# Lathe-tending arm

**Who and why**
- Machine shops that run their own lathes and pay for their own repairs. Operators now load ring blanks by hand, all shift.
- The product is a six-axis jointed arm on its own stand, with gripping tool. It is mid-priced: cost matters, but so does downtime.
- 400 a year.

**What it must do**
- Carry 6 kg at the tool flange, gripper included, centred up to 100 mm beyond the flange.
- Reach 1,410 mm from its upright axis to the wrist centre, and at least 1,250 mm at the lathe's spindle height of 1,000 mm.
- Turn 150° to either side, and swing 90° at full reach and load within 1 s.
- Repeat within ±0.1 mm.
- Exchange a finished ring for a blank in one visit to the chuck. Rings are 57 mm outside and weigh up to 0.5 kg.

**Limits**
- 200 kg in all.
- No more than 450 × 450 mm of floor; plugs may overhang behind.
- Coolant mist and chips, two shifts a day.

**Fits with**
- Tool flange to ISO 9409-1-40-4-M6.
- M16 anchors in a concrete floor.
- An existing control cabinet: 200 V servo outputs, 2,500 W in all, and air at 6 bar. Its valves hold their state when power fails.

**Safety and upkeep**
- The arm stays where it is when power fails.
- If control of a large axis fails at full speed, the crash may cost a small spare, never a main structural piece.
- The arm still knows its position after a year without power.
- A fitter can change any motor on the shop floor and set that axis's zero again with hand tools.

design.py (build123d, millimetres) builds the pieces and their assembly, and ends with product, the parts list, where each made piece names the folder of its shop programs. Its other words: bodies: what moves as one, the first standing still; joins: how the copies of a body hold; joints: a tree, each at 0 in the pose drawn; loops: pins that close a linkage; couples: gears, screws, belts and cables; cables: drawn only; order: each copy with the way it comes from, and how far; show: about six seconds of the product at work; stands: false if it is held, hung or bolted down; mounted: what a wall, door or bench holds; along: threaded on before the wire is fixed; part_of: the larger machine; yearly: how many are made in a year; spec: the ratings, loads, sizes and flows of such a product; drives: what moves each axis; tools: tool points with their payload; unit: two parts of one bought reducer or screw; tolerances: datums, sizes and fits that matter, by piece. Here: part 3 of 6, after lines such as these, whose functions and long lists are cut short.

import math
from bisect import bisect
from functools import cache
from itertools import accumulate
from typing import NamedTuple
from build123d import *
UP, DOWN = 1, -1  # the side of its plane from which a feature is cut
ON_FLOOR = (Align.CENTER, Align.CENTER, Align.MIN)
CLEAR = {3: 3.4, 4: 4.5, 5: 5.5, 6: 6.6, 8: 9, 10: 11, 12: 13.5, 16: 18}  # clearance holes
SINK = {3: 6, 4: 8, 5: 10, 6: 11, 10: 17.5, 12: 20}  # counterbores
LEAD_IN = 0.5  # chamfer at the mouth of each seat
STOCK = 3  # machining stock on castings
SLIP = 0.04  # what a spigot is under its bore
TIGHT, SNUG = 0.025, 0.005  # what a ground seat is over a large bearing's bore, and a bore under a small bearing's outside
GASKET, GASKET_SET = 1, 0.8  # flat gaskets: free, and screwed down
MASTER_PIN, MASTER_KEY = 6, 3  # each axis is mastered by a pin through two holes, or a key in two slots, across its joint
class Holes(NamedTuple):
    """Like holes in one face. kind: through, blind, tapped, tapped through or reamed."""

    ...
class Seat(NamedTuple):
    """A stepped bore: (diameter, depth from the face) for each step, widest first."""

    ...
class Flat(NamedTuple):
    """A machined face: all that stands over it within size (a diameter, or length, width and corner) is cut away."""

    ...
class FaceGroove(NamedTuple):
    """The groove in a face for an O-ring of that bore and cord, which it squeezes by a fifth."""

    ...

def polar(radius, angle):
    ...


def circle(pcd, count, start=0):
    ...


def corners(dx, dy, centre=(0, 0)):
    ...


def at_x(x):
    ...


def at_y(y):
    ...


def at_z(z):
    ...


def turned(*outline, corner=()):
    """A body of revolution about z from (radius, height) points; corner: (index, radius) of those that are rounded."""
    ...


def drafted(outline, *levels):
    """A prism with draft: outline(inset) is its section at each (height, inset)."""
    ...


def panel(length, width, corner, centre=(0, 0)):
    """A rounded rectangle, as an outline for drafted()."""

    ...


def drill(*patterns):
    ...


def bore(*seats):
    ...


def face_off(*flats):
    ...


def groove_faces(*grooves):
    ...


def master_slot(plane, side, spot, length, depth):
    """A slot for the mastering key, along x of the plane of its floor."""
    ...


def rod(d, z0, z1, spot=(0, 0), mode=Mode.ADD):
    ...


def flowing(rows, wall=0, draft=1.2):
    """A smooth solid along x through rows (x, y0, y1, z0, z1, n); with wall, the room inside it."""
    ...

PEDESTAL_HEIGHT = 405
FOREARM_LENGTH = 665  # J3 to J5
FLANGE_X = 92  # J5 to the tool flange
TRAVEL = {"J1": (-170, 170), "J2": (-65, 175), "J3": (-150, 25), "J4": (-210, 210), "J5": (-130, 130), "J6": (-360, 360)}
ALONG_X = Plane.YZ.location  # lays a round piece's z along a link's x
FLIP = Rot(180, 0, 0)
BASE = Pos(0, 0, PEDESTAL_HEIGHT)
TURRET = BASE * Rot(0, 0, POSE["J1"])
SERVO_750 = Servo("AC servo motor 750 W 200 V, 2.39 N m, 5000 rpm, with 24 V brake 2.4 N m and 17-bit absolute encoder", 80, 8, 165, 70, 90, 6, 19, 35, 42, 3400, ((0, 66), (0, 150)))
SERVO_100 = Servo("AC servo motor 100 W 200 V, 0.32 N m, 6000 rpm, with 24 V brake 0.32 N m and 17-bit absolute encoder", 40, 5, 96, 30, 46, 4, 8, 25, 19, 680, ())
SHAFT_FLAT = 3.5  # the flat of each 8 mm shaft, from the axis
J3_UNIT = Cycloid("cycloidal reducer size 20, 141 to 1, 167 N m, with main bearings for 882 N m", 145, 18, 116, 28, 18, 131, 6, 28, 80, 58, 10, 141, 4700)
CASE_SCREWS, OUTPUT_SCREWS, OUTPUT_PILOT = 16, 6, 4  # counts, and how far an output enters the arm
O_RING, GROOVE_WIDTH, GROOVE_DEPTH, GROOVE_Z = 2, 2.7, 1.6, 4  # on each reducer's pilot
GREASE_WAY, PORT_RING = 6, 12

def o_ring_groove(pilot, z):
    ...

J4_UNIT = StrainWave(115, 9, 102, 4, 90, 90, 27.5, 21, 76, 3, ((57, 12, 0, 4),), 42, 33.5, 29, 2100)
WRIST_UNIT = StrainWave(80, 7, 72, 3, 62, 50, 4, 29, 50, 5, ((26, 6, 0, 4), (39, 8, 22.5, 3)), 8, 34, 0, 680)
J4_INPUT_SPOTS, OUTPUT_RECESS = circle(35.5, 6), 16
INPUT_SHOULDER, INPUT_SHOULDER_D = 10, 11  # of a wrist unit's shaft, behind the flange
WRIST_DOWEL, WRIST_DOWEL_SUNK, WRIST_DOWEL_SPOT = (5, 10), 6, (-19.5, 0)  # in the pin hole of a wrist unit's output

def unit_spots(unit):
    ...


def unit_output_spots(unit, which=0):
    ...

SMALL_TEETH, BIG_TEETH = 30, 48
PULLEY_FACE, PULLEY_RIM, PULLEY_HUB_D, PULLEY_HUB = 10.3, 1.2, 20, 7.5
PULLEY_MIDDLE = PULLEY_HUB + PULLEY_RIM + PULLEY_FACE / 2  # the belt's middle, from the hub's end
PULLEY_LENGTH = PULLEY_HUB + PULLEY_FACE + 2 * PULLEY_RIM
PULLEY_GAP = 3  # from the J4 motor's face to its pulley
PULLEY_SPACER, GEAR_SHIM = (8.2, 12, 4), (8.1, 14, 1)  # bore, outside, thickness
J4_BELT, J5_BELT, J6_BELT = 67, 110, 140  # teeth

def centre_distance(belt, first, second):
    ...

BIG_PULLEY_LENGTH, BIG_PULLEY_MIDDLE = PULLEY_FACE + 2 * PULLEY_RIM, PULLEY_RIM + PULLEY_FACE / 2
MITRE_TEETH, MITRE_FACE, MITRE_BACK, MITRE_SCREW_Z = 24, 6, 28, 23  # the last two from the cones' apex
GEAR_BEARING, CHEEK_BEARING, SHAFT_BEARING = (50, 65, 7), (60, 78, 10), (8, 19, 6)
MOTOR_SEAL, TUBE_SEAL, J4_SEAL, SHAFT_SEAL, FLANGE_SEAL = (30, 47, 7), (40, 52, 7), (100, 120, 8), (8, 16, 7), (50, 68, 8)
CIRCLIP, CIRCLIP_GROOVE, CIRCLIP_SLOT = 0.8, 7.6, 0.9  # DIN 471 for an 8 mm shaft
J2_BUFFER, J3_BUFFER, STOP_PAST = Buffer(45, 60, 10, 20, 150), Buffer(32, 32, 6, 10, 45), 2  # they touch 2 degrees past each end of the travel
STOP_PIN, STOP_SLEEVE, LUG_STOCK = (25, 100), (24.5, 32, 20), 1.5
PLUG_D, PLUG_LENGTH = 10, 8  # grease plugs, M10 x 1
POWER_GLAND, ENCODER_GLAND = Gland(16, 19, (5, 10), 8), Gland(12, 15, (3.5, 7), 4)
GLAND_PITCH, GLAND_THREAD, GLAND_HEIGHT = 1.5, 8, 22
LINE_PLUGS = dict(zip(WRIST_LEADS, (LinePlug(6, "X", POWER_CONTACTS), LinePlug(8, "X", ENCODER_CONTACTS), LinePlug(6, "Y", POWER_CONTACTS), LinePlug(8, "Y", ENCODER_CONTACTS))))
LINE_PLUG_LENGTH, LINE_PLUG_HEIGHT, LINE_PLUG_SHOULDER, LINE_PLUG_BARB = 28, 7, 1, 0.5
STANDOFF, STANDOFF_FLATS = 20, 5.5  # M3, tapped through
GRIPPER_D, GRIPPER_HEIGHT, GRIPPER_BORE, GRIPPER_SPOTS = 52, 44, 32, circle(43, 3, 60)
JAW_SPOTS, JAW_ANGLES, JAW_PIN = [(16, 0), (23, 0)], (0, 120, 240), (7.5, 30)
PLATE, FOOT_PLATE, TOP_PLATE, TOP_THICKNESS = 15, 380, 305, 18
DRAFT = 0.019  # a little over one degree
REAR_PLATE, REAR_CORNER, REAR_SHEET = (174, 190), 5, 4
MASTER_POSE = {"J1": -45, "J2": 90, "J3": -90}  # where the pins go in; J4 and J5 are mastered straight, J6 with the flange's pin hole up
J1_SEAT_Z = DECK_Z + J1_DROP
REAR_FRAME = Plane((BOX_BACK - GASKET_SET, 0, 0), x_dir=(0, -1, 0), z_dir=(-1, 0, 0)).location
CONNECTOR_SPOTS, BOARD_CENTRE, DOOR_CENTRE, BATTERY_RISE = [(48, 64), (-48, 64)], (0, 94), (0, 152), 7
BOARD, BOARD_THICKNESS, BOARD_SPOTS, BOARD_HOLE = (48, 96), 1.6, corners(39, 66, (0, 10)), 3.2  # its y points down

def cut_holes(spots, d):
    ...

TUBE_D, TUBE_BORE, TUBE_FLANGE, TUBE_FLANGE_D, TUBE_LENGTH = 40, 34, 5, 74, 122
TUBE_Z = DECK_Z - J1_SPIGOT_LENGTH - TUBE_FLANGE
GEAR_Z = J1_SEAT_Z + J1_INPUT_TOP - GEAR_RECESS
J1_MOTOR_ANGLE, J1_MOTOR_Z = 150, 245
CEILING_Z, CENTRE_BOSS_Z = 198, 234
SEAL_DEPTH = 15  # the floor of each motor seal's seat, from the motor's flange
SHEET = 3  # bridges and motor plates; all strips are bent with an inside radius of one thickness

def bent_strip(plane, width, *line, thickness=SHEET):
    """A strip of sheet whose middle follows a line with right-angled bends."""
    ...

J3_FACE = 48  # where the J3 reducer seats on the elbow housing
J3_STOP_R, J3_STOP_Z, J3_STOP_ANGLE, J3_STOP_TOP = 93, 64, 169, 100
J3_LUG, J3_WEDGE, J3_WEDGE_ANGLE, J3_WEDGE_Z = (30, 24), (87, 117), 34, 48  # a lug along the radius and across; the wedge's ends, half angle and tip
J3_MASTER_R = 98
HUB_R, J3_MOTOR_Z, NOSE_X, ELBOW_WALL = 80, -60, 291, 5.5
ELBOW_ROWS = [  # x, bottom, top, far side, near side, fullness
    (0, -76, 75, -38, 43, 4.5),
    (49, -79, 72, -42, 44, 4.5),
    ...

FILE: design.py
J4_SEAT_X, J4_MOUTH, BULKHEAD_X, J4_SEAL_DEPTH = 262, 116, 243, 14.5
ENTRY_CENTRE, ENTRY_SIZE, ENTRY_Z, ENTRY_WINDOW, ENTRY_PITCH = (172, 20), 70, 62, (56, 44), 57
ENTRY_HOLE = (185, 24)  # where the conduit goes in, on the seam of the two plates
HATCH_CENTRE, HATCH, HATCH_WINDOW, HATCH_Z, HATCH_SHEET = (155, -19), (192, 92), (166, 52), -69, 4
HATCH_CORNER, WINDOW_CORNER = 6, 4
HATCH_SPOTS = [(HATCH_CENTRE[0] + x, HATCH_CENTRE[1] + y) for x in (-85, 0, 85) for y in (-39, 39)]
J3_LUG_Z = J3_STOP_Z + J3_BUFFER.d / 2
J3_LUGS = [(Rot(0, 0, J3_STOP_ANGLE - end - way * (STOP_PAST + J3_WEDGE_ANGLE)) * Pos(J3_STOP_R, 0), way) for end, way in zip(TRAVEL["J3"], (-1, 1))]
J3_LUG_FACES = [Plane(place * Pos(0, way * J3_LUG[1] / 2, J3_STOP_Z) * Rot(-90 * way, 0, 0)) for place, way in J3_LUGS]
HUB_TOP, J3_LUG_ROOT = 45, ((-22, 30), (4, 12))  # the rear lug stands beside the hub and flares into it: along the radius, half width
J3_MASTER_ANGLE, J3_MASTER_EAR = J3_STOP_ANGLE - MASTER_POSE["J3"], 40
# The J4 motor's bracket is screwed to two ledges inside the hatch, and slides across to tighten the belt
J4_INPUT_X = J4_SEAT_X - J4_UNIT.input_length
J4_BELT_X = J4_INPUT_X - BIG_PULLEY_MIDDLE
J4_MOTOR_X = J4_BELT_X - PULLEY_MIDDLE - PULLEY_GAP
J4_CENTRES = centre_distance(J4_BELT, BIG_TEETH, SMALL_TEETH)
J4_MOTOR_SPOT = (HATCH_CENTRE[1], -math.sqrt(J4_CENTRES**2 - HATCH_CENTRE[1] ** 2))
LEDGE_Z, LEDGE_SIZE, LEDGE_CENTRE, LEDGE_BACK = -60, (38, 79, 5), (186, HATCH_CENTRE[1]), -46
J4_BRACKET_SPOTS, J4_TRAVEL = corners(12, 62, (-16, 0)), 5
SET_BACK, SET_BACK_PLACE = (20, 44, 38), (72, HATCH_CENTRE[1], -29)  # room to draw the motor back, with its belt off the big pulley
SHELF, SHELF_SPOT, SHELF_Z = (16, 36, 12), (156, 34), -18  # under the entry window, for the clip of the wrist's leads
# A bent holder on a second shelf carries the four plugs of the wrist's leads
HOLDER_PLACE, HOLDER_WIDTH, HOLDER_FOOT, HOLDER_HEIGHT = (152, 25, 4), 34, 33, 36
HOLDER_SPOTS, HOLDER_SHELF = [(-19, -9), (-28, -9)], (21, 34, 12)
HOLDER_WINDOWS = corners(-15, 12, (0, 23))  # across, and over the shelf
J3_GREASE_SPOT = (99, 17)
GLAND_SPOTS, GLAND_Y = [(112, -20), (184, -20)], -78
GLAND_SIZES = {"J3 power": POWER_GLAND, "J3 encoder": ENCODER_GLAND}
LOOM_POSTS = [(24, 81), (160, 77), (256, 70)]  # x and top of the posts for the hose clips
LOOM_Z = 10
ENTRY_BLEND, POST_BLEND = 5, 4

ELBOW_FLATS = {
    "reducer": Flat(at_z(J3_FACE), UP, (149.6,)),
    "motor": Flat(at_z(J3_MOTOR_Z), DOWN, (116,)),
    "nose": Flat(at_x(NOSE_X), UP, (160,)),
    "entry": Flat(at_z(ENTRY_Z), UP, (100, 100, 10), ENTRY_CENTRE),
    "hatch": Flat(at_z(HATCH_Z), DOWN, (220, 110, 10), HATCH_CENTRE),
    "ledges": Flat(at_z(LEDGE_Z), DOWN, LEDGE_SIZE, LEDGE_CENTRE),
    **{f"buffer {k}": Flat(face, UP, (J3_LUG[0] + 10, J3_BUFFER.d, 1), over=2 * STOCK) for k, face in enumerate(J3_LUG_FACES)},
    **{f"gland {k}": Flat(at_y(GLAND_Y), UP, (44, 64, 8), (x, z + 6)) for k, (x, z) in enumerate(GLAND_SPOTS)},
    **{f"post {k}": Flat(at_y(y), DOWN, (40, 56, 8), (x, 0)) for k, (x, y) in enumerate(LOOM_POSTS)},
}
ELBOW_SEATS = {
    "J3 reducer": Seat(at_z(J3_FACE), UP, [(J3_UNIT.pilot, 30)]),
    "J3 motor": Seat(at_z(J3_MOTOR_Z), DOWN, [(SERVO_750.pilot, 4), (MOTOR_SEAL[1], SEAL_DEPTH), (36, 24)]),
    "J4 reducer": Seat(at_x(NOSE_X), UP, [(J4_SEAL[1], J4_SEAL_DEPTH), (J4_MOUTH, NOSE_X - J4_SEAT_X), (J4_UNIT.back_d, NOSE_X - BULKHEAD_X + 1)]),
}
J3_CASE_THREADS = Holes(at_z(J3_FACE), UP, circle(J3_UNIT.case_pcd, CASE_SCREWS), 6, 16, "tapped")
J3_MOTOR_THREADS = Holes(at_z(J3_MOTOR_Z), DOWN, circle(SERVO_750.pcd, 4, 45), 6, 14, "tapped")
J3_GREASE = Holes(at_z(46), UP, [J3_GREASE_SPOT], PLUG_D, 16, "tapped through", (16, 2), 1)
J3_MASTER = Holes(at_z(J3_MASTER_EAR), UP, [polar(J3_MASTER_R, J3_MASTER_ANGLE)], MASTER_PIN, J3_MASTER_EAR)
NOSE_RIB_Z = -66  # a rib on the far side carries the mastering slot clear of the seal
NOSE_SLOT = master_slot(at_z(NOSE_RIB_Z + 2), DOWN, (NOSE_X - 3, 0), 16, 2)
J4_CASE_THREADS = Holes(at_x(J4_SEAT_X), UP, unit_spots(J4_UNIT), 4, 13, "tapped")
ENTRY_THREADS = Holes(at_z(ENTRY_Z), UP, corners(ENTRY_PITCH, ENTRY_PITCH, ENTRY_CENTRE), 4, 9, "tapped")
HATCH_THREADS = Holes(at_z(HATCH_Z), DOWN, HATCH_SPOTS, 4, 9, "tapped")
LEDGE_THREADS = Holes(at_z(LEDGE_Z), DOWN, [(x + J4_MOTOR_X, y + J4_MOTOR_SPOT[0]) for x, y in J4_BRACKET_SPOTS], 4, 9.5, "tapped")
SHELF_THREAD = Holes(at_z(SHELF_Z), UP, [SHELF_SPOT], 5, SHELF[2], "tapped through")
HOLDER_THREADS = Holes(at_z(HOLDER_PLACE[2]), UP, [(HOLDER_PLACE[0] - x, HOLDER_PLACE[1] - y) for x, y in HOLDER_SPOTS], 4, HOLDER_SHELF[2], "tapped through")
GLAND_THREADS = [Holes(at_y(GLAND_Y), UP, [spot], g.thread, 22, "tapped through", fine=GLAND_PITCH) for spot, g in zip(GLAND_SPOTS, GLAND_SIZES.values())]
LOOM_THREADS = [Holes(at_y(y), DOWN, [(x, -LOOM_Z / 2)], 5, 8, "tapped") for x, y in LOOM_POSTS]


def pad(length, width, centre, far, near, corner=4):
    """A pad that crosses the parting, with draft to both sides."""
    return drafted(panel(length, width, corner, centre), *[(z, 0.03 * abs(z)) for z in dict.fromkeys((far, 0, near))])


def j3_lugs():
    return [place * drafted(panel(J3_LUG[0], J3_LUG[1] + LUG_STOCK, 2, (-1, way * LUG_STOCK / 2)), (0, -DRAFT * J3_LUG_Z), (J3_LUG_Z, 0)) for place, way in J3_LUGS]

def rear_lug_root():
    place, way = J3_LUGS[1]
    with BuildPart() as root:
        with BuildSketch(Plane(place * Pos(0, way * LUG_STOCK / 2))):
            Polygon(*[(x, -y) for x, y in J3_LUG_ROOT], *J3_LUG_ROOT[::-1], align=None)
        extrude(amount=HUB_TOP, taper=math.degrees(DRAFT))
    return root.part


@cache
def elbow_skin():
    near, far = J3_FACE + STOCK, J3_MOTOR_Z - STOCK
    with BuildPart() as skin:
        add(flowing(ELBOW_ROWS))
        for x, y in LOOM_POSTS:
            add(pad(20, 30, (x, y + STOCK - 15), -14, 16))
            fillet(skin.edges(Select.NEW), POST_BLEND)
        add(turned((0, far), (56, far), (58, -52), (HUB_R - 0.5, -14), (HUB_R + 0.5, 0), (HUB_R - 1, HUB_TOP), (74.5, HUB_TOP), (74, near), (0, near), corner=[(3, 20), (5, 3)]))
        add(pad(ENTRY_SIZE + 6, ENTRY_SIZE + 6, ENTRY_CENTRE, 0, ENTRY_Z + STOCK))
        fillet(skin.edges(Select.NEW), ENTRY_BLEND)
        add(pad(HATCH[0] + 6, HATCH[1] + 6, HATCH_CENTRE, HATCH_Z - STOCK, 0, 8))
        for x, z in GLAND_SPOTS:
            add(pad(30, 40, (x, GLAND_Y - STOCK + 20), z - 14, 6))
        add(j3_lugs())
        add(rear_lug_root())
        add(Rot(0, 0, J3_MASTER_ANGLE) * pad(38, 16, (J3_MASTER_R - 11, 0), 0, J3_MASTER_EAR))
        add(pad(56, 16, (NOSE_X - 25, 0), NOSE_RIB_Z, 0))
    return skin.part


@cache
def elbow_gear_room():
    """The chamber of the J3 reducer, with the channel to its grease plug."""
    r = J3_UNIT.pilot / 2 - STOCK
    with BuildPart() as room:
        add(turned((0, J3_FACE + 10), (r, J3_FACE + 10), (r, 6), (34, -38), (14, -38), (14, J3_MOTOR_Z - 10), (0, J3_MOTOR_Z - 10), corner=[(2, 15), (3, 6)]))
        with BuildSketch(at_z(8)):
            SlotArc(Edge.make_line((40, J3_GREASE_SPOT[1]), J3_GREASE_SPOT), 14)
        extrude(amount=14)
        rod(14, 20, 32, J3_GREASE_SPOT)
    return room.part


def elbow_windows(far, near):
    with BuildPart() as windows:
        extrude(Pos(0, 0, 25) * panel(*ENTRY_WINDOW, 8, ENTRY_CENTRE)(0), amount=near - 25)
        extrude(Pos(0, 0, -8) * panel(*HATCH_WINDOW, WINDOW_CORNER, HATCH_CENTRE)(0), amount=far + 8)
    return windows.part


@cache
def elbow_room():
    with BuildPart() as room:
        add(flowing(ELBOW_ROWS, ELBOW_WALL))
        split(bisect_by=at_x(BULKHEAD_X), keep=Keep.BOTTOM)
        with Locations((*ENTRY_CENTRE, ENTRY_Z - 15)):  # metal under the entry plates' threads
            Box(ENTRY_SIZE, ENTRY_SIZE, 20, align=ON_FLOOR, mode=Mode.SUBTRACT)
        with Locations((*HATCH_CENTRE, HATCH_Z - 7)):  # and under the hatch's
            Box(*HATCH, 20, align=ON_FLOOR, mode=Mode.SUBTRACT)
        with Locations((*LEDGE_CENTRE, HATCH_Z)):
            Box(LEDGE_SIZE[0] + 6, HATCH[1], LEDGE_BACK - HATCH_Z, align=ON_FLOOR, mode=Mode.SUBTRACT)
        with Locations((SHELF_SPOT[0], SHELF_SPOT[1] - 12, SHELF_Z)):
            Box(SHELF[0], SHELF[1] + 12, SHELF[2], align=(Align.CENTER, Align.MIN, Align.MAX), mode=Mode.SUBTRACT)
        with Locations(Pos(HOLDER_PLACE) * Pos(13, 2)):
            Box(*HOLDER_SHELF, align=(Align.MIN, Align.MIN, Align.MAX), mode=Mode.SUBTRACT)
        add(turned((0, -70), (56, -70), (HUB_R - 4, 0), (HUB_R - 4, 60), (0, 60)), mode=Mode.SUBTRACT)
        with Locations(SET_BACK_PLACE):
            Box(*SET_BACK)
        with Locations((0, 0), (-8, 0)):  # the front lug's root runs into the hub
            add(j3_lugs()[0], mode=Mode.SUBTRACT)
        with BuildSketch(at_z(2)):  # wall round the grease channel
            SlotArc(Edge.make_line((40, J3_GREASE_SPOT[1]), J3_GREASE_SPOT), 26)
        extrude(amount=60, mode=Mode.SUBTRACT)
        with Locations(ALONG_X):
            r, mouth_r = J4_UNIT.back_d / 2 - STOCK, J4_MOUTH / 2 - STOCK
            add(turned((0, BULKHEAD_X - 5), (r, BULKHEAD_X - 5), (r, J4_SEAT_X + STOCK), (mouth_r, J4_SEAT_X + STOCK), (mouth_r, NOSE_X + 15), (0, NOSE_X + 15)))
        add(elbow_windows(HATCH_Z - 10, ENTRY_Z + 10))
    return room.part


@cache
def make_elbow_housing():
    with BuildPart() as housing:
        add(elbow_skin())
        add([elbow_room(), elbow_gear_room()], mode=Mode.SUBTRACT)
        face_off(*ELBOW_FLATS.values(), NOSE_SLOT)
        bore(*ELBOW_SEATS.values())
        drill(J3_CASE_THREADS, J3_MOTOR_THREADS, J3_GREASE, J3_MASTER, J4_CASE_THREADS, ENTRY_THREADS, HATCH_THREADS, LEDGE_THREADS, SHELF_THREAD, HOLDER_THREADS, *GLAND_THREADS, *LOOM_THREADS)
    return housing.part


# The two halves close in the conduit's last groove and hold it; the gasket under them is stretched over its last crest
ENTRY_SHEET, ENTRY_CORNER, ENTRY_SEAM, CONDUIT_GROOVE, CONDUIT_SEAL = 2, 3, 0.6, 22, 23


def entry_plate(keep):
    with BuildPart() as plate:
        with BuildSketch():
            with Locations(ENTRY_CENTRE):
                RectangleRounded(ENTRY_SIZE, ENTRY_SIZE, ENTRY_CORNER)
            cut_holes(ENTRY_THREADS.spots, CLEAR[4])
            cut_holes([ENTRY_HOLE], CONDUIT_GROOVE)
            split(bisect_by=at_x(ENTRY_HOLE[0] + ENTRY_SEAM / 2 * (1 if keep == Keep.TOP else -1)), keep=keep)
        extrude(amount=ENTRY_SHEET)
    return plate.part


@cache
def make_rear_entry_plate():
    return entry_plate(Keep.BOTTOM)


@cache
def make_front_entry_plate():
    return entry_plate(Keep.TOP)


@cache
def make_entry_gasket():
    with BuildPart() as gasket:
        with BuildSketch():
            with Locations(ENTRY_CENTRE):
                RectangleRounded(ENTRY_SIZE, ENTRY_SIZE, ENTRY_CORNER)
            cut_holes(ENTRY_THREADS.spots, CLEAR[4])
            cut_holes([ENTRY_HOLE], CONDUIT_SEAL)
        extrude(amount=GASKET)
    return gasket.part


HATCH_INNER = HATCH_Z - GASKET_SET
J4_BRACKET_WIDTH, J4_BRACKET_FOOT, J4_BRACKET_WINGS = 44, 28, (24, 74)
J4_BRACKET_AXIS = J4_MOTOR_SPOT[1] - LEDGE_Z + SHEET  # the motor's axis over the underside of the foot
J4_BRACKET_LINE = [(-J4_BRACKET_FOOT, SHEET / 2), (SHEET / 2, SHEET / 2), (SHEET / 2, J4_BRACKET_AXIS + J4_BRACKET_WIDTH / 2)]
SMALL_MOTOR_SPOTS, SMALL_PILOT_HOLE = circle(SERVO_100.pcd, 4, 45), SERVO_100.pilot + 0.3
J4_MOTOR_HOLES = Holes(Plane((SHEET, 0, J4_BRACKET_AXIS), x_dir=(0, 1, 0), z_dir=(1, 0, 0)), UP, SMALL_MOTOR_SPOTS, CLEAR[4], SHEET)


@cache
def make_hatch():
    with BuildPart() as hatch:
        with BuildSketch():
            with Locations(HATCH_CENTRE):
                RectangleRounded(*HATCH, HATCH_CORNER)
            cut_holes(HATCH_SPOTS, CLEAR[4])
        extrude(amount=HATCH_SHEET)
    return hatch.part


@cache
def make_hatch_gasket():
    with BuildPart() as gasket:
        with BuildSketch():
            with Locations(HATCH_CENTRE):
                RectangleRounded(*HATCH, HATCH_CORNER)
                RectangleRounded(*HATCH_WINDOW, WINDOW_CORNER, mode=Mode.SUBTRACT)
            cut_holes(HATCH_SPOTS, CLEAR[4])
        extrude(amount=GASKET)
    return gasket.part


def j4_bracket_wings():
    """The foot, with slots that are open to its sides."""
    with BuildSketch() as wings:
        with Locations((J4_BRACKET_WINGS[0] / 2 - J4_BRACKET_FOOT, 0)):
            Rectangle(*J4_BRACKET_WINGS)
        with Locations(*[(x, y + math.copysign(J4_TRAVEL / 2, y)) for x, y in J4_BRACKET_SPOTS]):
            SlotCenterToCenter(2 * J4_TRAVEL, CLEAR[4], rotation=90, mode=Mode.SUBTRACT)
    return wings.sketch


@cache
def make_j4_bracket():
    with BuildPart() as bracket:
        add(bent_strip(Plane.XZ, J4_BRACKET_WIDTH, *J4_BRACKET_LINE))
        extrude(j4_bracket_wings(), amount=SHEET)
        drill(Holes(J4_MOTOR_HOLES.plane, UP, [(0, 0)], SMALL_PILOT_HOLE, SHEET), J4_MOTOR_HOLES)
    return bracket.part


HOLDER_LINE = [(-HOLDER_FOOT, SHEET / 2), (SHEET / 2, SHEET / 2), (SHEET / 2, HOLDER_HEIGHT)]
HOLDER_HOLES = Holes(at_z(SHEET), UP, HOLDER_SPOTS, CLEAR[4], SHEET)


def holder_windows():
    """Across the holder, and up from its shelf."""
    with BuildSketch() as windows:
        for spot, plug in zip(HOLDER_WINDOWS, LINE_PLUGS.values()):
            with Locations(spot):
                Rectangle(plug.width + 0.2, LINE_PLUG_HEIGHT + 0.2)
    return windows.sketch


@cache
def make_plug_holder():
    with BuildPart() as holder:
        add(bent_strip(Plane.XZ, HOLDER_WIDTH, *HOLDER_LINE))
        extrude(Plane.YZ * holder_windows(), amount=SHEET, dir=(1, 0, 0), mode=Mode.SUBTRACT)
        drill(HOLDER_HOLES)
    return holder.part


# The adapter lies on the J4 reducer's output and carries the forearm. Behind its flange, a collar is the track of J4's lip seal
ADAPTER_X, ADAPTER, ADAPTER_D, ADAPTER_RECESS = J4_SEAT_X + J4_UNIT.output_z, 10, J4_MOUTH - 0.6, 2
ADAPTER_FLANGE, ADAPTER_COLLAR = 8, 7  # the flange's thickness; how far the collar reaches back round the reducer
FOREARM_BORE, ADAPTER_SPIGOT, FOREARM_SPOTS, FOREARM_DOWEL_SPOT = 76, 3, circle(106, 12), [polar(45, 15)]
SLEEVE_D, SLEEVE_BORE, SLEEVE_LENGTH, SLEEVE_FLANGE, SLEEVE_FLANGE_D, SLEEVE_SPOTS = 26, 22, 84, 3, 46, circle(37, 3)
ADAPTER_HOLES = Holes(at_z(ADAPTER + ADAPTER_SPIGOT), UP, unit_output_spots(J4_UNIT), CLEAR[4], ADAPTER + ADAPTER_SPIGOT, sink=(SINK[4], 4.5))
ADAPTER_THREADS = Holes(at_z(ADAPTER), UP, FOREARM_SPOTS, 5, ADAPTER_FLANGE, "tapped through")
ADAPTER_DOWEL = Holes(at_z(ADAPTER), UP, FOREARM_DOWEL_SPOT, 5, 6, "reamed")
SLEEVE_THREADS = Holes(at_z(ADAPTER + ADAPTER_SPIGOT), UP, SLEEVE_SPOTS, 3, 8, "tapped")
SLEEVE_HOLES = Holes(at_z(SLEEVE_FLANGE), UP, SLEEVE_SPOTS, CLEAR[3], SLEEVE_FLANGE)


def adapter_outline():
    r, spigot, recess, inner, top, c = ADAPTER_D / 2, (FOREARM_BORE - SLIP) / 2, J4_UNIT.output_d / 2, SLEEVE_D / 2 + 0.1, ADAPTER + ADAPTER_SPIGOT, LEAD_IN
    back, track, relief = ADAPTER - ADAPTER_FLANGE, J4_SEAL[0] / 2, J4_UNIT.front_d / 2 + 0.5
    outside = [(inner + c, top), (spigot - c, top), (spigot, top - c), (spigot, ADAPTER), (r - c, ADAPTER), (r, ADAPTER - c), (r, back + c), (r - c, back), (track, back), (track, 2 - ADAPTER_COLLAR), (track - 1, -ADAPTER_COLLAR)]
    return outside, [(relief, -ADAPTER_COLLAR), (relief, -ADAPTER_RECESS), (recess + c, -ADAPTER_RECESS), (recess, c - ADAPTER_RECESS), (recess, 0), (inner, 0), (inner, top - c)]


@cache
def make_j4_adapter():
    outside, inside = adapter_outline()
    with BuildPart() as adapter:
        add(turned(*outside, *inside))
        drill(ADAPTER_HOLES, ADAPTER_THREADS, ADAPTER_DOWEL, SLEEVE_THREADS)
    return adapter.part


def cable_sleeve_outline():
    r, inner, flange, c = SLEEVE_D / 2, SLEEVE_BORE / 2, SLEEVE_FLANGE_D / 2, LEAD_IN
    outside = [(r - c, -SLEEVE_LENGTH), (r, c - SLEEVE_LENGTH), (r, 0), (flange, 0), (flange, SLEEVE_FLANGE)]
    return outside, [(inner + c, -SLEEVE_LENGTH), (inner, c - SLEEVE_LENGTH), (inner, SLEEVE_FLANGE - 1), (inner + 1, SLEEVE_FLANGE)]


@cache
def make_cable_sleeve():
    outside, inside = cable_sleeve_outline()
    with BuildPart() as sleeve:
        add(turned(*outside, *inside[::-1]))
        drill(SLEEVE_HOLES)
    return sleeve.part


# ---------------------------------------------------------------- forearm and wrist (from the wrist centre)

FOREARM_BACK, FOREARM_FLANGE, FOREARM_FLANGE_D = ADAPTER_X + ADAPTER - FOREARM_LENGTH, 14, 126
SCREW_LAND_D = 88  # outside this, the flange is faced for the screws' heads; the cut runs out bluntly in the cast fillet
FOREARM_TUBE, FOREARM_WALL = 85, 6.5
WRIST_BACK, WRIST_HALF, WRIST_CORNER, NEAR_FACE, FAR_FACE = -205, 51.5, 3, 100, -70
FORK_ROOT, FORK_HALF, CHEEK_BOSS = -86, 58, 53
GUSSET_Y, GUSSET, GUSSET_LINE = 25, 8, [(-250, 24), (-203, 76), (-203, 24)]
NEAR_FLOOR, FAR_FLOOR, LEDGE, RECESS_HALF, WINDOW_HALF = 83, -63, 10, 40.5, 27
RECESS_BACK, FAR_RECESS_END, WINDOW_X = -195, -132, (-190, -92)
HEAD_HALF, HEAD_RECESS = 50, 4
J5_MASTER_SPOT, J5_MASTER_EAR, BELT_CHANNEL = polar(57, 55), 22, (36, 2)  # the channel is for the J6 belt
J5_FLANGE_Z = HEAD_HALF - HEAD_RECESS + WRIST_UNIT.output_z  # the back of the J5 reducer's flange
J5_MOTOR_X, J6_MOTOR_X = -centre_distance(J5_BELT, SMALL_TEETH, SMALL_TEETH), -centre_distance(J6_BELT, SMALL_TEETH, SMALL_TEETH)
MOTOR_PLATE, MOTOR_PLATE_SPOTS = (44, 79), corners(20, 67)
BELT_SLACK, BELT_DRAW = 4, 2  # how far a wrist motor slides to let its belt off, and to tighten it
COVER_LINE = 45  # the cover's screws, from its middle line
COVER_SPOTS = [(x, y) for x in (-196, -96, 0) for y in (-COVER_LINE, COVER_LINE)] + [(COVER_LINE, 0)]

FOREARM_FLATS = {
    "flange": Flat(at_x(FOREARM_BACK), DOWN, (160,)),
    "near": Flat(at_z(NEAR_FACE), UP, (300, 140, 10), (-76, 0)),
    "far": Flat(at_z(FAR_FACE), DOWN, (300, 140, 10), (-76, 0)),
    "far floor": Flat(at_z(FAR_FLOOR), DOWN, (FAR_RECESS_END - RECESS_BACK, 2 * RECESS_HALF, 6.5), ((FAR_RECESS_END + RECESS_BACK) / 2, 0)),
    "near floor": Flat(at_z(NEAR_FLOOR), UP, (-RECESS_BACK, 2 * RECESS_HALF, 6.5), (RECESS_BACK / 2 + 6, 0), NEAR_FACE - NEAR_FLOOR + 5),
    "belt": Flat(at_z(FAR_FACE + BELT_CHANNEL[1]), DOWN, (84, BELT_CHANNEL[0], 6.5), (-64, 0)),
    "key": master_slot(at_z(2 - FOREARM_FLANGE_D / 2), DOWN, (FOREARM_BACK + FOREARM_FLANGE / 2, 0), FOREARM_FLANGE + 14, 2),
}
FOREARM_SEATS = {
    "flange": Seat(at_x(FOREARM_BACK), DOWN, [(FOREARM_BORE, ADAPTER_SPIGOT + 2)]),
    "near": Seat(at_z(NEAR_FACE), UP, [(2 * RECESS_HALF + 0.5, NEAR_FACE - J5_FLANGE_Z + WRIST_UNIT.flange), (WRIST_UNIT.front_d, NEAR_FACE - CHEEK_BOSS + 1)]),
    "far": Seat(at_z(FAR_FACE), DOWN, [(CHEEK_BEARING[1], -FAR_FACE - CHEEK_BOSS + 1)]),
}
FOREARM_HOLES = Holes(at_x(FOREARM_BACK), DOWN, FOREARM_SPOTS, CLEAR[5], FOREARM_FLANGE)
FOREARM_DOWEL = Holes(at_x(FOREARM_BACK), DOWN, FOREARM_DOWEL_SPOT, ADAPTER_DOWEL.d + 0.1, 7, "reamed")  # the pin is tight in the adapter
CHEEK_MASTER = Holes(at_z(FAR_FACE), DOWN, [J5_MASTER_SPOT], MASTER_PIN, -FAR_FACE - FORK_HALF)
J5_CASE_THREADS = Holes(at_z(J5_FLANGE_Z - WRIST_UNIT.flange), UP, unit_spots(WRIST_UNIT), 3, 6.5, "tapped")
COVER_THREADS = [Holes(at_z(NEAR_FACE), UP, COVER_SPOTS, 4, 9, "tapped"), Holes(at_z(FAR_FACE), DOWN, COVER_SPOTS, 4, 9, "tapped")]
PLATE_THREADS = [
    Holes(at_z(NEAR_FLOOR), UP, [(x + J5_MOTOR_X, y) for x, y in MOTOR_PLATE_SPOTS], 4, LEDGE, "tapped through"),
    Holes(at_z(FAR_FLOOR), DOWN, [(x + J6_MOTOR_X, y) for x, y in MOTOR_PLATE_SPOTS], 4, LEDGE, "tapped through"),
]
WRIST_SIDE = Plane((0, WRIST_HALF, 0), x_dir=(1, 0, 0), z_dir=(0, 1, -DRAFT))
WRIST_CLIP_THREAD = Holes(WRIST_SIDE, UP, [(-186, 46)], 5, FOREARM_WALL + 0.5, "tapped through")


def wrist_outline(inset):
    """Square at the back and round about J5."""
    half, back = WRIST_HALF - inset, WRIST_BACK + inset
    with BuildSketch() as outline:
        with BuildLine():
            FilletPolyline((0, half), (back, half), (back, -half), (0, -half), radius=WRIST_CORNER)
            ThreePointArc((0, -half), (half, 0), (0, half))
        make_face()
    return outline.sketch


@cache
def forearm_skin():
    back, front, r, tube = FOREARM_BACK - STOCK, FOREARM_BACK + FOREARM_FLANGE + 2, FOREARM_FLANGE_D / 2, FOREARM_TUBE / 2
    with BuildPart() as skin:
        add(drafted(wrist_outline, *[(z, DRAFT * abs(z)) for z in (FAR_FACE - STOCK, 0, NEAR_FACE + STOCK)]))
        with Locations(ALONG_X):
            add(turned((0, back - 1.5), (r, back), (r, front - 0.5), (tube, front + 3), (tube, WRIST_BACK + 5), (0, WRIST_BACK + 5), corner=[(2, 2), (3, 4)]))
        with Locations(0.93 * Vector(J5_MASTER_SPOT) + (0, 0, FAR_FACE - STOCK)):
            Cone(J5_MASTER_EAR / 2, J5_MASTER_EAR / 2 + 0.5, STOCK - FAR_FACE - FORK_HALF, align=ON_FLOOR)
        for y in (-GUSSET_Y, GUSSET_Y):
            loft([Face(Wire.make_polygon([(x, y + way * (GUSSET / 2 + DRAFT * (76 - z)), z) for x, z in GUSSET_LINE])) for way in (-1, 1)])
    return skin.part


@cache
def fork_gap():
    with BuildPart() as gap:
        with Locations((FORK_ROOT, 0, 0)):
            Box(170, 3 * WRIST_HALF, 2 * FORK_HALF, align=(Align.MIN, Align.CENTER, Align.CENTER))
        fillet(gap.edges().filter_by(Axis.Y).group_by(Axis.X)[0], 3)
        for way in (-1, 1):
            add(turned((0, way * CHEEK_BOSS), (44, way * CHEEK_BOSS), (46, way * (FORK_HALF + 1)), (0, way * (FORK_HALF + 1))), mode=Mode.SUBTRACT)
    return gap.part


@cache
def forearm_room():
    (x0, x1), low, high = WINDOW_X, FAR_FLOOR + LEDGE, NEAR_FLOOR - LEDGE
    with BuildPart() as room:
        with Locations((x1, 0, low)):
            Box(x1 - WRIST_BACK - FOREARM_WALL - 1, 2 * (WRIST_HALF - FOREARM_WALL - 1), high - low, align=(Align.MAX, Align.CENTER, Align.MIN))
        fillet(room.edges(), 5)
        with Locations(ALONG_X):
            add(turned((0, FOREARM_BACK - 15), (FOREARM_TUBE / 2 - FOREARM_WALL, FOREARM_BACK - 15), (FOREARM_TUBE / 2 - FOREARM_WALL, x0), (0, x0)))
        extrude(Pos(0, 0, FAR_FACE - 10) * panel(x1 - x0 - 1, 2 * WINDOW_HALF, 4, ((x0 + x1 - 1) / 2, 0))(0), amount=NEAR_FACE - FAR_FACE + 20)
        extrude(Pos(0, 0, NEAR_FLOOR + STOCK) * wrist_outline(WRIST_HALF - RECESS_HALF + STOCK + 5), amount=NEAR_FACE - NEAR_FLOOR + 7)
        rod(WRIST_UNIT.front_d - 2 * STOCK, 0, NEAR_FACE + 10)
        rod(CHEEK_BEARING[1] - 2 * STOCK, FAR_FACE - 10, 0)
        add(fork_gap())
    return room.part


@cache
def forearm_casting():
    with BuildPart() as casting:
        add(forearm_skin())
        add(forearm_room(), mode=Mode.SUBTRACT)
    return casting.part


@cache
def make_forearm():
    with BuildPart() as forearm:
        add(forearm_casting())
        face_off(*FOREARM_FLATS.values())
        with BuildSketch(at_x(FOREARM_BACK + FOREARM_FLANGE)):
            Circle(FOREARM_FLANGE_D)
            Circle(SCREW_LAND_D / 2, mode=Mode.SUBTRACT)
        extrude(amount=6, mode=Mode.SUBTRACT)
        bore(*FOREARM_SEATS.values())
        drill(FOREARM_HOLES, FOREARM_DOWEL, CHEEK_MASTER, J5_CASE_THREADS, *COVER_THREADS, *PLATE_THREADS, WRIST_CLIP_THREAD)
    return forearm.part


COVER_HEIGHT, COVER_LIP, COVER_INSET, COVER_SLOPE, COVER_WALL = 24, 4, 1.5, 19, 4
COVER_STOCK, COVER_POCKET, WRIST_GASKET_INSETS = 2, WRIST_HALF - RECESS_HALF + 2, (1, 12)
COVER_FLAT = Flat(Plane.XY, DOWN, (300, 140, 10), (-76, 0))
COVER_HOLES = Holes(at_z(COVER_LIP + 4), UP, COVER_SPOTS, CLEAR[4], COVER_LIP + 4, sink=(SINK[4], 4.5))


@cache
def cover_skin():
    with BuildPart() as skin:
        add(drafted(wrist_outline, (-COVER_STOCK, COVER_INSET), (COVER_LIP, COVER_INSET + 0.3), (COVER_HEIGHT, COVER_INSET + COVER_SLOPE)))
        fillet(skin.faces().sort_by(Axis.Z)[-1].edges(), 2.5)
    return skin.part


def cover_room():
    return drafted(wrist_outline, (-COVER_STOCK, COVER_POCKET), (9, COVER_POCKET + 0.6), (COVER_HEIGHT - COVER_WALL, COVER_POCKET + 10.5))


@cache
def make_wrist_cover():
    with BuildPart() as cover:
        add(cover_skin())
        add(cover_room(), mode=Mode.SUBTRACT)
        face_off(COVER_FLAT)
        drill(COVER_HOLES)
    return cover.part


@cache
def make_wrist_gasket():
    with BuildPart() as gasket:
        with BuildSketch():
            add(wrist_outline(WRIST_GASKET_INSETS[0]))
            add(wrist_outline(WRIST_GASKET_INSETS[1]), mode=Mode.SUBTRACT)
            cut_holes(COVER_SPOTS, CLEAR[4])
        extrude(amount=GASKET)
    return gasket.part


@cache
def make_motor_plate():
    with BuildPart() as plate:
        with BuildSketch():
            RectangleRounded(*MOTOR_PLATE, 3)
            cut_holes([(0, 0)], SMALL_PILOT_HOLE)
            cut_holes(SMALL_MOTOR_SPOTS, CLEAR[4])
            with Locations(*[(x + (BELT_DRAW - BELT_SLACK) / 2, y) for x, y in MOTOR_PLATE_SPOTS]):
                SlotCenterToCenter(BELT_DRAW + BELT_SLACK, CLEAR[4], mode=Mode.SUBTRACT)
        extrude(amount=SHEET)
    return plate.part


HEAD_R, HEAD_FRONT, HEAD_FRONT_HALF, HEAD_SIDE = 59, 57, 53, 47.5
J6_SEAT_X, J6_MOUTH, TRUNNION_PILOT, HEAD_FLOOR, HEAD_ROOM = 39, 82, 38, 38, 44
FRONT_SPOTS, TRUNNION_SPOTS = corners(72, 68), circle(48, 4, 45)
HEAD_FLATS = {"front": Flat(at_x(HEAD_FRONT), UP, (150, 140, 10)), "near": Flat(at_z(HEAD_HALF), UP, (100,)), "far": Flat(at_z(-HEAD_HALF), DOWN, (100,))}
HEAD_SEATS = {
    "J6 reducer": Seat(at_x(HEAD_FRONT), UP, [(J6_MOUTH, HEAD_FRONT - J6_SEAT_X), (WRIST_UNIT.back_d, HEAD_FRONT - J6_SEAT_X + 6)]),
    "J5 output": Seat(at_z(HEAD_HALF), UP, [(WRIST_UNIT.output_d, HEAD_RECESS)]),
    "trunnion": Seat(at_z(-HEAD_HALF), DOWN, [(TRUNNION_PILOT, HEAD_HALF + HEAD_FLOOR)]),
}
HEAD_CLOCKING = Holes(at_z(HEAD_FLOOR), DOWN, [(0, 0)], 14, HEAD_HALF + STOCK - HEAD_FLOOR)  # cut with the trunnion's seat; the J5 output's is centred on it
J6_CASE_THREADS = Holes(at_x(J6_SEAT_X), UP, unit_spots(WRIST_UNIT), 3, 8, "tapped")
FRONT_THREADS = Holes(at_x(HEAD_FRONT), UP, FRONT_SPOTS, 5, 12, "tapped")
J5_OUTPUT_HOLES = Holes(at_z(HEAD_HALF - HEAD_RECESS), UP, unit_output_spots(WRIST_UNIT), CLEAR[4], HEAD_HALF - HEAD_RECESS - HEAD_FLOOR)
# The dowel is pressed into the bare head. It bears J5's 43 N m by itself (2.2 kN, 100 MPa on its hole), and so does the friction of the screws, on their washers
HEAD_DOWEL = Holes(at_z(HEAD_HALF - HEAD_RECESS), UP, [WRIST_DOWEL_SPOT], WRIST_DOWEL[0], WRIST_DOWEL[1] / 2, "reamed")
HEAD_MASTER = Holes(at_z(-HEAD_SIDE), DOWN, [J5_MASTER_SPOT], MASTER_PIN, 6, "reamed")
TRUNNION_THREADS = Holes(at_z(-HEAD_HALF), DOWN, TRUNNION_SPOTS, 4, 12, "tapped")
# The mitre gears' chamber is shut by O-rings at both reducers and the trunnion, and by a lip seal on the bevel shaft. Grease goes in at the
# back and out at the side; filled to two thirds, 40 K of warming raise it by 0.2 bar, of the 0.5 that the seal holds
J5_FACE_RING, J6_FACE_RING = FaceGroove(HEAD_DOWEL.plane, UP, 46, 1), FaceGroove(J6_CASE_THREADS.plane, UP, 56, O_RING)
HEAD_GREASE = Holes(at_x(-HEAD_R), DOWN, [(0, 0)], PLUG_D, HEAD_R - HEAD_ROOM, "tapped through", fine=1)
# An X-ring, pressed into the head's side, runs greased on the J5 reducer's housing and shuts it off from the fork's gap
J5_RING, J5_RING_GROOVE = (53.64, 2.62), (53, 58.6, 1.3)  # bore and cord; the groove's inside, outside and depth
J5_RING_HEIGHT = J5_RING_GROOVE[2] + WRIST_UNIT.proud - HEAD_RECESS  # squeezed by an eighth


def head_side(inset):
    """The head's radius, front and half width there, and the angle at which its sides leave its round back."""
    r, front, half = HEAD_R - inset, HEAD_FRONT + STOCK + 1 - inset, HEAD_FRONT_HALF - inset
    return r, front, half, math.degrees(math.atan2(half, front) + math.acos(r / math.hypot(front, half)))


HEAD_OUTLET = Holes(Plane(Rot(0, 0, head_side(0)[3]) * at_x(HEAD_R).location), UP, [(-16, 0)], PLUG_D, 10, "tapped", fine=1)
HEAD_OUTLET_WAY = HEAD_OUTLET._replace(d=GREASE_WAY, depth=42, kind="through")


def head_outline(inset):
    r, front, half, turn = head_side(inset)
    x, y = polar(r, turn)
    with BuildSketch() as outline:
        with BuildLine():
            Polyline((x, -y), (front, -half), (front, half), (x, y))
            ThreePointArc((x, y), (-r, 0), (x, -y))
        make_face()
    return outline.sketch


@cache
def head_skin():
    with BuildPart() as skin:
        add(drafted(head_outline, *[(z, DRAFT * abs(z)) for z in (-HEAD_SIDE, 0, HEAD_SIDE)]))
        fillet([edge for edge in skin.edges() if abs(edge.center().Z) > HEAD_SIDE - 0.1 and edge.center().X < HEAD_FRONT], 3)
        for way in (-1, 1):
            add(turned((0, way * 40), (40, way * 40), (37, way * (HEAD_HALF + STOCK)), (0, way * (HEAD_HALF + STOCK))))
    return skin.part


@cache
def head_room():
    r, mouth_r = WRIST_UNIT.back_d / 2 - STOCK, J6_MOUTH / 2 - STOCK
    with BuildPart() as room:
        with Locations(ALONG_X):
            add(turned((0, -HEAD_ROOM), (30, -HEAD_ROOM), (30, -26), (r, -20), (r, J6_SEAT_X + STOCK), (mouth_r, J6_SEAT_X + STOCK), (mouth_r, HEAD_FRONT + 15), (0, HEAD_FRONT + 15), corner=[(1, 10)]))
        rod(TRUNNION_PILOT - 2 * STOCK, -HEAD_HALF - 10, HEAD_FLOOR - STOCK)
    return room.part


@cache
def make_wrist_head():
    with BuildPart() as head:
        add(head_skin())
        add(head_room(), mode=Mode.SUBTRACT)
        face_off(*HEAD_FLATS.values())
        bore(*HEAD_SEATS.values())
        groove_faces(J5_FACE_RING, J6_FACE_RING)
        inner, outer, floor = J5_RING_GROOVE[0] / 2, J5_RING_GROOVE[1] / 2, HEAD_HALF - J5_RING_GROOVE[2]
        add(turned((inner, floor), (outer, floor), (outer, HEAD_HALF + 1), (inner, HEAD_HALF + 1)), mode=Mode.SUBTRACT)
        drill(HEAD_CLOCKING, J6_CASE_THREADS, FRONT_THREADS, J5_OUTPUT_HOLES, HEAD_DOWEL, HEAD_MASTER, TRUNNION_THREADS, HEAD_GREASE, HEAD_OUTLET, HEAD_OUTLET_WAY)
    return head.part


@cache
def make_x_ring():
    """Its back lies on z = 0. It is drawn squeezed."""
    (d, cord), h = J5_RING, J5_RING_HEIGHT
    lobe, dip = 0.3 * cord, 0.15 * cord
    section = [(0, 0), (lobe, 0), (cord / 2, dip), (cord - lobe, 0), (cord, 0), (cord, lobe), (cord - dip, h / 2), (cord, h - lobe), (cord, h), (cord - lobe, h), (cord / 2, h - dip), (lobe, h), (0, h), (0, h - lobe), (dip, h / 2), (0, lobe)]
    with BuildPart() as ring:
        add(turned(*[(d / 2 + out, z) for out, z in section]))
    return ring.part


FRONT_PLATE, FRONT_CORNER, FRONT_THICKNESS, FRONT_BEVEL = (110, 100), 2, 11, 5
FRONT_BOSS, FRONT_BOSS_D, FRONT_SPIGOT = 22, 78, 3
FRONT_SEATS = [Seat(at_z(FRONT_BOSS), UP, [(FLANGE_SEAL[1], FLANGE_SEAL[2] + 0.5), (56, FRONT_BOSS - 10)]), Seat(at_z(-FRONT_SPIGOT), DOWN, [(66, FRONT_SPIGOT + 11)])]
FRONT_HOLES = Holes(at_z(FRONT_THICKNESS), UP, FRONT_SPOTS, CLEAR[5], FRONT_THICKNESS, sink=(SINK[5], 5))
FRONT_SLOT = master_slot(at_z(FRONT_BOSS - 3), UP, (-FRONT_BOSS_D / 2 - 2, 0), 10, 3)


@cache
def make_front_plate():
    with BuildPart() as plate:
        add(drafted(panel(*FRONT_PLATE, FRONT_BEVEL + FRONT_CORNER), (0, 0), (FRONT_THICKNESS - FRONT_BEVEL, 0), (FRONT_THICKNESS, FRONT_BEVEL)))
        for d, z in ((FRONT_BOSS_D, FRONT_BOSS), (J6_MOUTH - SLIP, -FRONT_SPIGOT)):
            rod(d, FRONT_THICKNESS if z > 0 else 0, z)
            chamfer(plate.faces().sort_by(Axis.Z)[-1 if z > 0 else 0].edges(), LEAD_IN)
        bore(*FRONT_SEATS)
        face_off(FRONT_SLOT)
        drill(FRONT_HOLES)
    return plate.part


# The trunnion carries the head's far side and the J6 bevel shaft; z from the wrist centre, outward
TRUNNION_START, TRUNNION_END, TRUNNION_RIM_D = 30, 65.5, 65
CHEEK_BEARING_Z, SHAFT_BEARING_Z, TRUNNION_BORE = 54, (31, 57), 13
SHAFT_SEAL_Z, TRUNNION_GROOVE_Z = 45, 44  # the seal's back, between the bearings; the O-ring on the pilot
TRUNNION_HOLES = Holes(at_z(TRUNNION_END), UP, TRUNNION_SPOTS, CLEAR[4], TRUNNION_END - HEAD_HALF, sink=(SINK[4], 4.5))
BEVEL_SHAFT, BEVEL_COLLAR = (12, 89), 11


def trunnion_outline():
    pilot, r, seat, c = (TRUNNION_PILOT - SLIP) / 2, (CHEEK_BEARING[0] + TIGHT) / 2, (SHAFT_BEARING[1] - SNUG) / 2, LEAD_IN
    shoulder, (first, second) = CHEEK_BEARING_Z + CHEEK_BEARING[2], SHAFT_BEARING_Z
    outside = [(pilot - c, TRUNNION_START), (pilot, TRUNNION_START + c), (pilot, HEAD_HALF), (r - c, HEAD_HALF), (r, HEAD_HALF + c), (r, shoulder), (TRUNNION_RIM_D / 2, shoulder), (TRUNNION_RIM_D / 2, TRUNNION_END)]
    seal, ledge = SHAFT_SEAL[1] / 2, first + SHAFT_BEARING[2]
    inside = [(seat + c, TRUNNION_END), (seat, TRUNNION_END - c), (seat, second), (TRUNNION_BORE / 2, second), (TRUNNION_BORE / 2, SHAFT_SEAL_Z), (seal, SHAFT_SEAL_Z), (seal, ledge + c), (seal + c, ledge), (seat, ledge), (seat, TRUNNION_START + c), (seat + c, TRUNNION_START)]
    return outside, inside


@cache
def make_trunnion():
    outside, inside = trunnion_outline()
    with BuildPart() as trunnion:
        add(turned(*outside, *inside))
        add(o_ring_groove(TRUNNION_PILOT, TRUNNION_GROOVE_Z), mode=Mode.SUBTRACT)
        drill(TRUNNION_HOLES)
    return trunnion.part


CIRCLIP_Z = SHAFT_BEARING_Z[1] + SHAFT_BEARING[2]
# The wrist's pulleys have their hubs outward, with the set screws clear of the forearm; the driven ones stop on spacers
J5_SPACER_Z, J6_SPACER_Z = J5_FLANGE_Z + INPUT_SHOULDER, CIRCLIP_Z + (CIRCLIP_SLOT + CIRCLIP) / 2

J5_PULLEY_Z, J6_PULLEY_Z = (z + PULLEY_SPACER[2] + PULLEY_LENGTH for z in (J5_SPACER_Z, J6_SPACER_Z))
SHAFT_FLATS = [Flat(at_x(SHAFT_FLAT), UP, (20, 6, 0.5), (0, z)) for z in (MITRE_SCREW_Z, J6_PULLEY_Z - PULLEY_HUB / 2)]


@cache
def make_bevel_shaft():
    with BuildPart() as shaft:
        rod(SHAFT_BEARING[0], *BEVEL_SHAFT)
        chamfer(shaft.edges().filter_by(GeomType.CIRCLE), LEAD_IN)
        rod(BEVEL_COLLAR, MITRE_BACK, SHAFT_BEARING_Z[0])
        add(turned((CIRCLIP_GROOVE / 2, CIRCLIP_Z), (5, CIRCLIP_Z), (5, CIRCLIP_Z + CIRCLIP_SLOT), (CIRCLIP_GROOVE / 2, CIRCLIP_Z + CIRCLIP_SLOT)), mode=Mode.SUBTRACT)
        face_off(*SHAFT_FLATS)
    return shaft.part


# Tool flange ISO 9409-1-40-4-M6; its face is z = 0
ISO_OUTSIDE, ISO_RECESS, ISO_RECESS_DEPTH, ISO_SPOTS, ISO_PIN, ISO_PIN_SPOT = 50, 25, 6, circle(40, 4, 45), 6, [(20, 0)]
ISO_UNDER = 0.02  # the middle of h8
TOOL_FLANGE = FLANGE_X - J6_SEAT_X - WRIST_UNIT.output_z
ISO_THREADS = Holes(Plane.XY, UP, ISO_SPOTS, 6, 13, "tapped")
ISO_DOWEL = Holes(Plane.XY, UP, ISO_PIN_SPOT, ISO_PIN, 7, "reamed")
TOOL_FLANGE_HOLES = Holes(Plane.XY, UP, unit_output_spots(WRIST_UNIT, 1), CLEAR[3], TOOL_FLANGE, sink=(SINK[3], 6))
FLANGE_SLOT = master_slot(at_z(-5), UP, (-ISO_OUTSIDE / 2 - 2, 0), 10, 5)


def tool_flange_outline():
    r, spigot, recess, c = (ISO_OUTSIDE - ISO_UNDER) / 2, (OUTPUT_RECESS - SLIP) / 2, ISO_RECESS / 2, LEAD_IN
    outside = [(r - 0.6, 0), (r, -1.6), (r, 2 - TOOL_FLANGE), (r - 0.7, -TOOL_FLANGE), (spigot, -TOOL_FLANGE), (spigot, c - TOOL_FLANGE - 3), (spigot - c, -TOOL_FLANGE - 3)]
    return outside, [(recess, -ISO_RECESS_DEPTH), (recess, -c), (recess + c, 0)]


@cache
def make_tool_flange():
    outside, inside = tool_flange_outline()
    with BuildPart() as flange:
        add(turned(*outside, (0, -TOOL_FLANGE - 3), (0, -ISO_RECESS_DEPTH), *inside))
        face_off(FLANGE_SLOT)
        drill(ISO_THREADS, ISO_DOWEL, TOOL_FLANGE_HOLES)
    return flange.part


# ---------------------------------------------------------------- double gripper (z from the tool flange)

TOOL_PLATE, TOOL_PLATE_CORNER, TOOL_PLATE_THICKNESS, TOOL_SPIGOT = (70, 60), 2, 16, 4
GRIPPER_TILT, GRIPPER_OUT, BLOCK_WIDTH, BLOCK_FRONT, BLOCK_WING = 45, 80, 54, 76, 77
BLOCK_SINK, BLOCK_RETURN = 16, 10
GRIPPER_SEATS = [Rot(0, way * GRIPPER_TILT, 0) * Pos(0, 0, GRIPPER_OUT) * Rot(0, 0, turn) for way, turn in ((1, 0), (-1, 300))]
TOOL_PLATE_HOLES = Holes(at_z(TOOL_PLATE_THICKNESS), UP, ISO_SPOTS, CLEAR[6], TOOL_PLATE_THICKNESS)
TOOL_PLATE_DOWEL = Holes(at_z(TOOL_PLATE_THICKNESS), UP, ISO_PIN_SPOT, ISO_PIN + 0.2, TOOL_PLATE_THICKNESS)  # the pin passes on into the block
BLOCK_SEAT = Seat(at_z(TOOL_PLATE_THICKNESS), DOWN, [(ISO_RECESS, TOOL_SPIGOT + 1)])
BLOCK_HOLES = Holes(at_z(BLOCK_FRONT), UP, ISO_SPOTS, CLEAR[6], BLOCK_FRONT - TOOL_PLATE_THICKNESS, sink=(SINK[6], BLOCK_SINK))
BLOCK_DOWEL = Holes(at_z(TOOL_PLATE_THICKNESS), DOWN, ISO_PIN_SPOT, ISO_PIN, 8, "reamed")
PUSHER_THREADS = Holes(at_z(BLOCK_FRONT), UP, circle(22, 6, 30), 4, 8, "tapped")  # for a pusher pad
GRIPPER_THREADS = [Holes(Plane(seat), UP, GRIPPER_SPOTS, 4, 9, "tapped") for seat in GRIPPER_SEATS]
MANIFOLD_SEAT = Pos(0, BLOCK_WIDTH / 2, 46) * Rot(0, GRIPPER_TILT, 0) * Rot(-90, 0, 0)  # z stands off the block, y slants back towards the flange
MANIFOLD, MANIFOLD_SPOTS, AIR_WAYS = (44, 16, 50), [(-16, 0), (16, 0)], corners(16, 14, (0, 35))
MANIFOLD_THREADS = Holes(Plane(MANIFOLD_SEAT), UP, MANIFOLD_SPOTS, 4, 7.5, "tapped")
MANIFOLD_HOLES = Holes(at_z(MANIFOLD[2]), UP, MANIFOLD_SPOTS, CLEAR[4], MANIFOLD[2], sink=(SINK[4], 21))
MANIFOLD_PORTS = Holes(at_y(-MANIFOLD[1] / 2), UP, AIR_WAYS, 5, MANIFOLD[1], "tapped through")
STAY_WIDTH, STAY_CLIP_SPOT = 16, (0, 66)  # the stay holds the air loom, and keeps its pull off the fittings
STAY_THREADS = Holes(at_z(MANIFOLD[2]), UP, [(0, -4), (0, 4)], 3, 8, "tapped")


@cache
def make_tool_plate():
    with BuildPart() as plate:
        with BuildSketch():
            RectangleRounded(*TOOL_PLATE, TOOL_PLATE_CORNER)
        extrude(amount=TOOL_PLATE_THICKNESS)
        rod(ISO_RECESS - SLIP, -TOOL_SPIGOT, TOOL_PLATE_THICKNESS + TOOL_SPIGOT)
        for end in (0, -1):
            chamfer(plate.faces().sort_by(Axis.Z)[end].edges(), LEAD_IN)
        drill(TOOL_PLATE_HOLES, TOOL_PLATE_DOWEL)
    return plate.part


def block_outline():
    slant = GRIPPER_OUT * math.sqrt(2)  # where the grippers' faces would meet
    wing = slant - BLOCK_WING
    half = [(TOOL_PLATE[0] / 2, TOOL_PLATE_THICKNESS), (BLOCK_WING - BLOCK_RETURN, wing - BLOCK_RETURN), (BLOCK_WING, wing), (slant - BLOCK_FRONT, BLOCK_FRONT)]
    return half + [(-x, z) for x, z in half[::-1]]


@cache
def make_gripper_block():
    with BuildPart() as block:
        with BuildSketch(Plane.XZ):
            Polygon(*block_outline(), align=None)
        extrude(amount=BLOCK_WIDTH / 2, both=True)
        bore(BLOCK_SEAT)
        drill(BLOCK_HOLES, BLOCK_DOWEL, PUSHER_THREADS, *GRIPPER_THREADS, MANIFOLD_THREADS)
    return block.part


@cache
def make_air_manifold():
    with BuildPart() as manifold:
        Box(*MANIFOLD, align=ON_FLOOR)
        drill(MANIFOLD_HOLES, MANIFOLD_PORTS, STAY_THREADS)
    return manifold.part


@cache
def make_loom_stay():
    with BuildPart() as stay:
        with BuildSketch():
            with Locations((0, STAY_CLIP_SPOT[1] / 2 - 1)):
                RectangleRounded(STAY_WIDTH, STAY_CLIP_SPOT[1] + STAY_WIDTH + 2, 4)
            cut_holes(STAY_THREADS.spots, CLEAR[3])
            cut_holes([STAY_CLIP_SPOT], CLEAR[5])
        extrude(amount=SHEET)
    return stay.part


FINGER_IN, FINGER_GRIP, FINGER_OUT, FINGER_WIDTH, FINGER_BASE, FINGER_LENGTH = 12, 30, 42, 10, 8, 30  # they close from 60 to 52 across, on rings of 57
FINGER_LEAD = 3
FINGER_RELIEF = Holes(at_y(-FINGER_WIDTH / 2), UP, [(FINGER_GRIP, FINGER_BASE)], 3, FINGER_WIDTH)  # lets a sharp-edged ring seat on the flat
FINGER_HOLES = Holes(at_z(FINGER_BASE), UP, JAW_SPOTS, CLEAR[3], FINGER_BASE, sink=(SINK[3], 3.5))


def finger_outline():
    return [(FINGER_IN, 0), (FINGER_OUT, 0), (FINGER_OUT, FINGER_LENGTH), (FINGER_GRIP + FINGER_LEAD, FINGER_LENGTH), (FINGER_GRIP, FINGER_LENGTH - FINGER_LEAD), (FINGER_GRIP, FINGER_BASE), (FINGER_IN, FINGER_BASE)]


@cache
def make_finger():
    with BuildPart() as finger:
        with BuildSketch(Plane.XZ):
            Polygon(*finger_outline(), align=None)
        extrude(amount=FINGER_WIDTH / 2, both=True)
        drill(FINGER_HOLES, FINGER_RELIEF)
    return finger.part


# ---------------------------------------------------------------- where everything sits

PEDESTAL_TOP = Pos(0, 0, PEDESTAL_HEIGHT - TOP_THICKNESS)
REAR_PANEL = BASE * REAR_FRAME
DOOR_SEAT = REAR_PANEL * Pos(*DOOR_CENTRE, REAR_SHEET)
BATTERY_DOOR = DOOR_SEAT * Pos(0, 0, GASKET_SET)
BATTERY_PLACE = BATTERY_DOOR * Pos(0, BATTERY_RISE) * FLIP
BATTERY_BOARD = REAR_PANEL * Pos(*BOARD_CENTRE, -STANDOFF - BOARD_THICKNESS) * Rot(0, 0, 180)
CONNECTORS = [REAR_PANEL * Pos(*spot, REAR_SHEET) for spot in CONNECTOR_SPOTS]
CABLE_TUBE = BASE * Pos(0, 0, TUBE_Z)
TUBE_BUSHES = [CABLE_TUBE * FLIP, CABLE_TUBE * Pos(0, 0, TUBE_LENGTH)]
HARNESS_GROMMET = TURRET * Pos(0, 0, CENTRE_BOSS_Z)
J1_CASE, J1_CARRIER = TURRET * Pos(0, 0, J1_SEAT_Z), BASE * Pos(0, 0, J1_SEAT_Z)
J1_INPUT = J1_CASE * Rot(0, 0, J1_MOTOR_ANGLE)
CENTRE_GEAR = J1_INPUT * Pos(0, 0, GEAR_Z - J1_SEAT_Z)
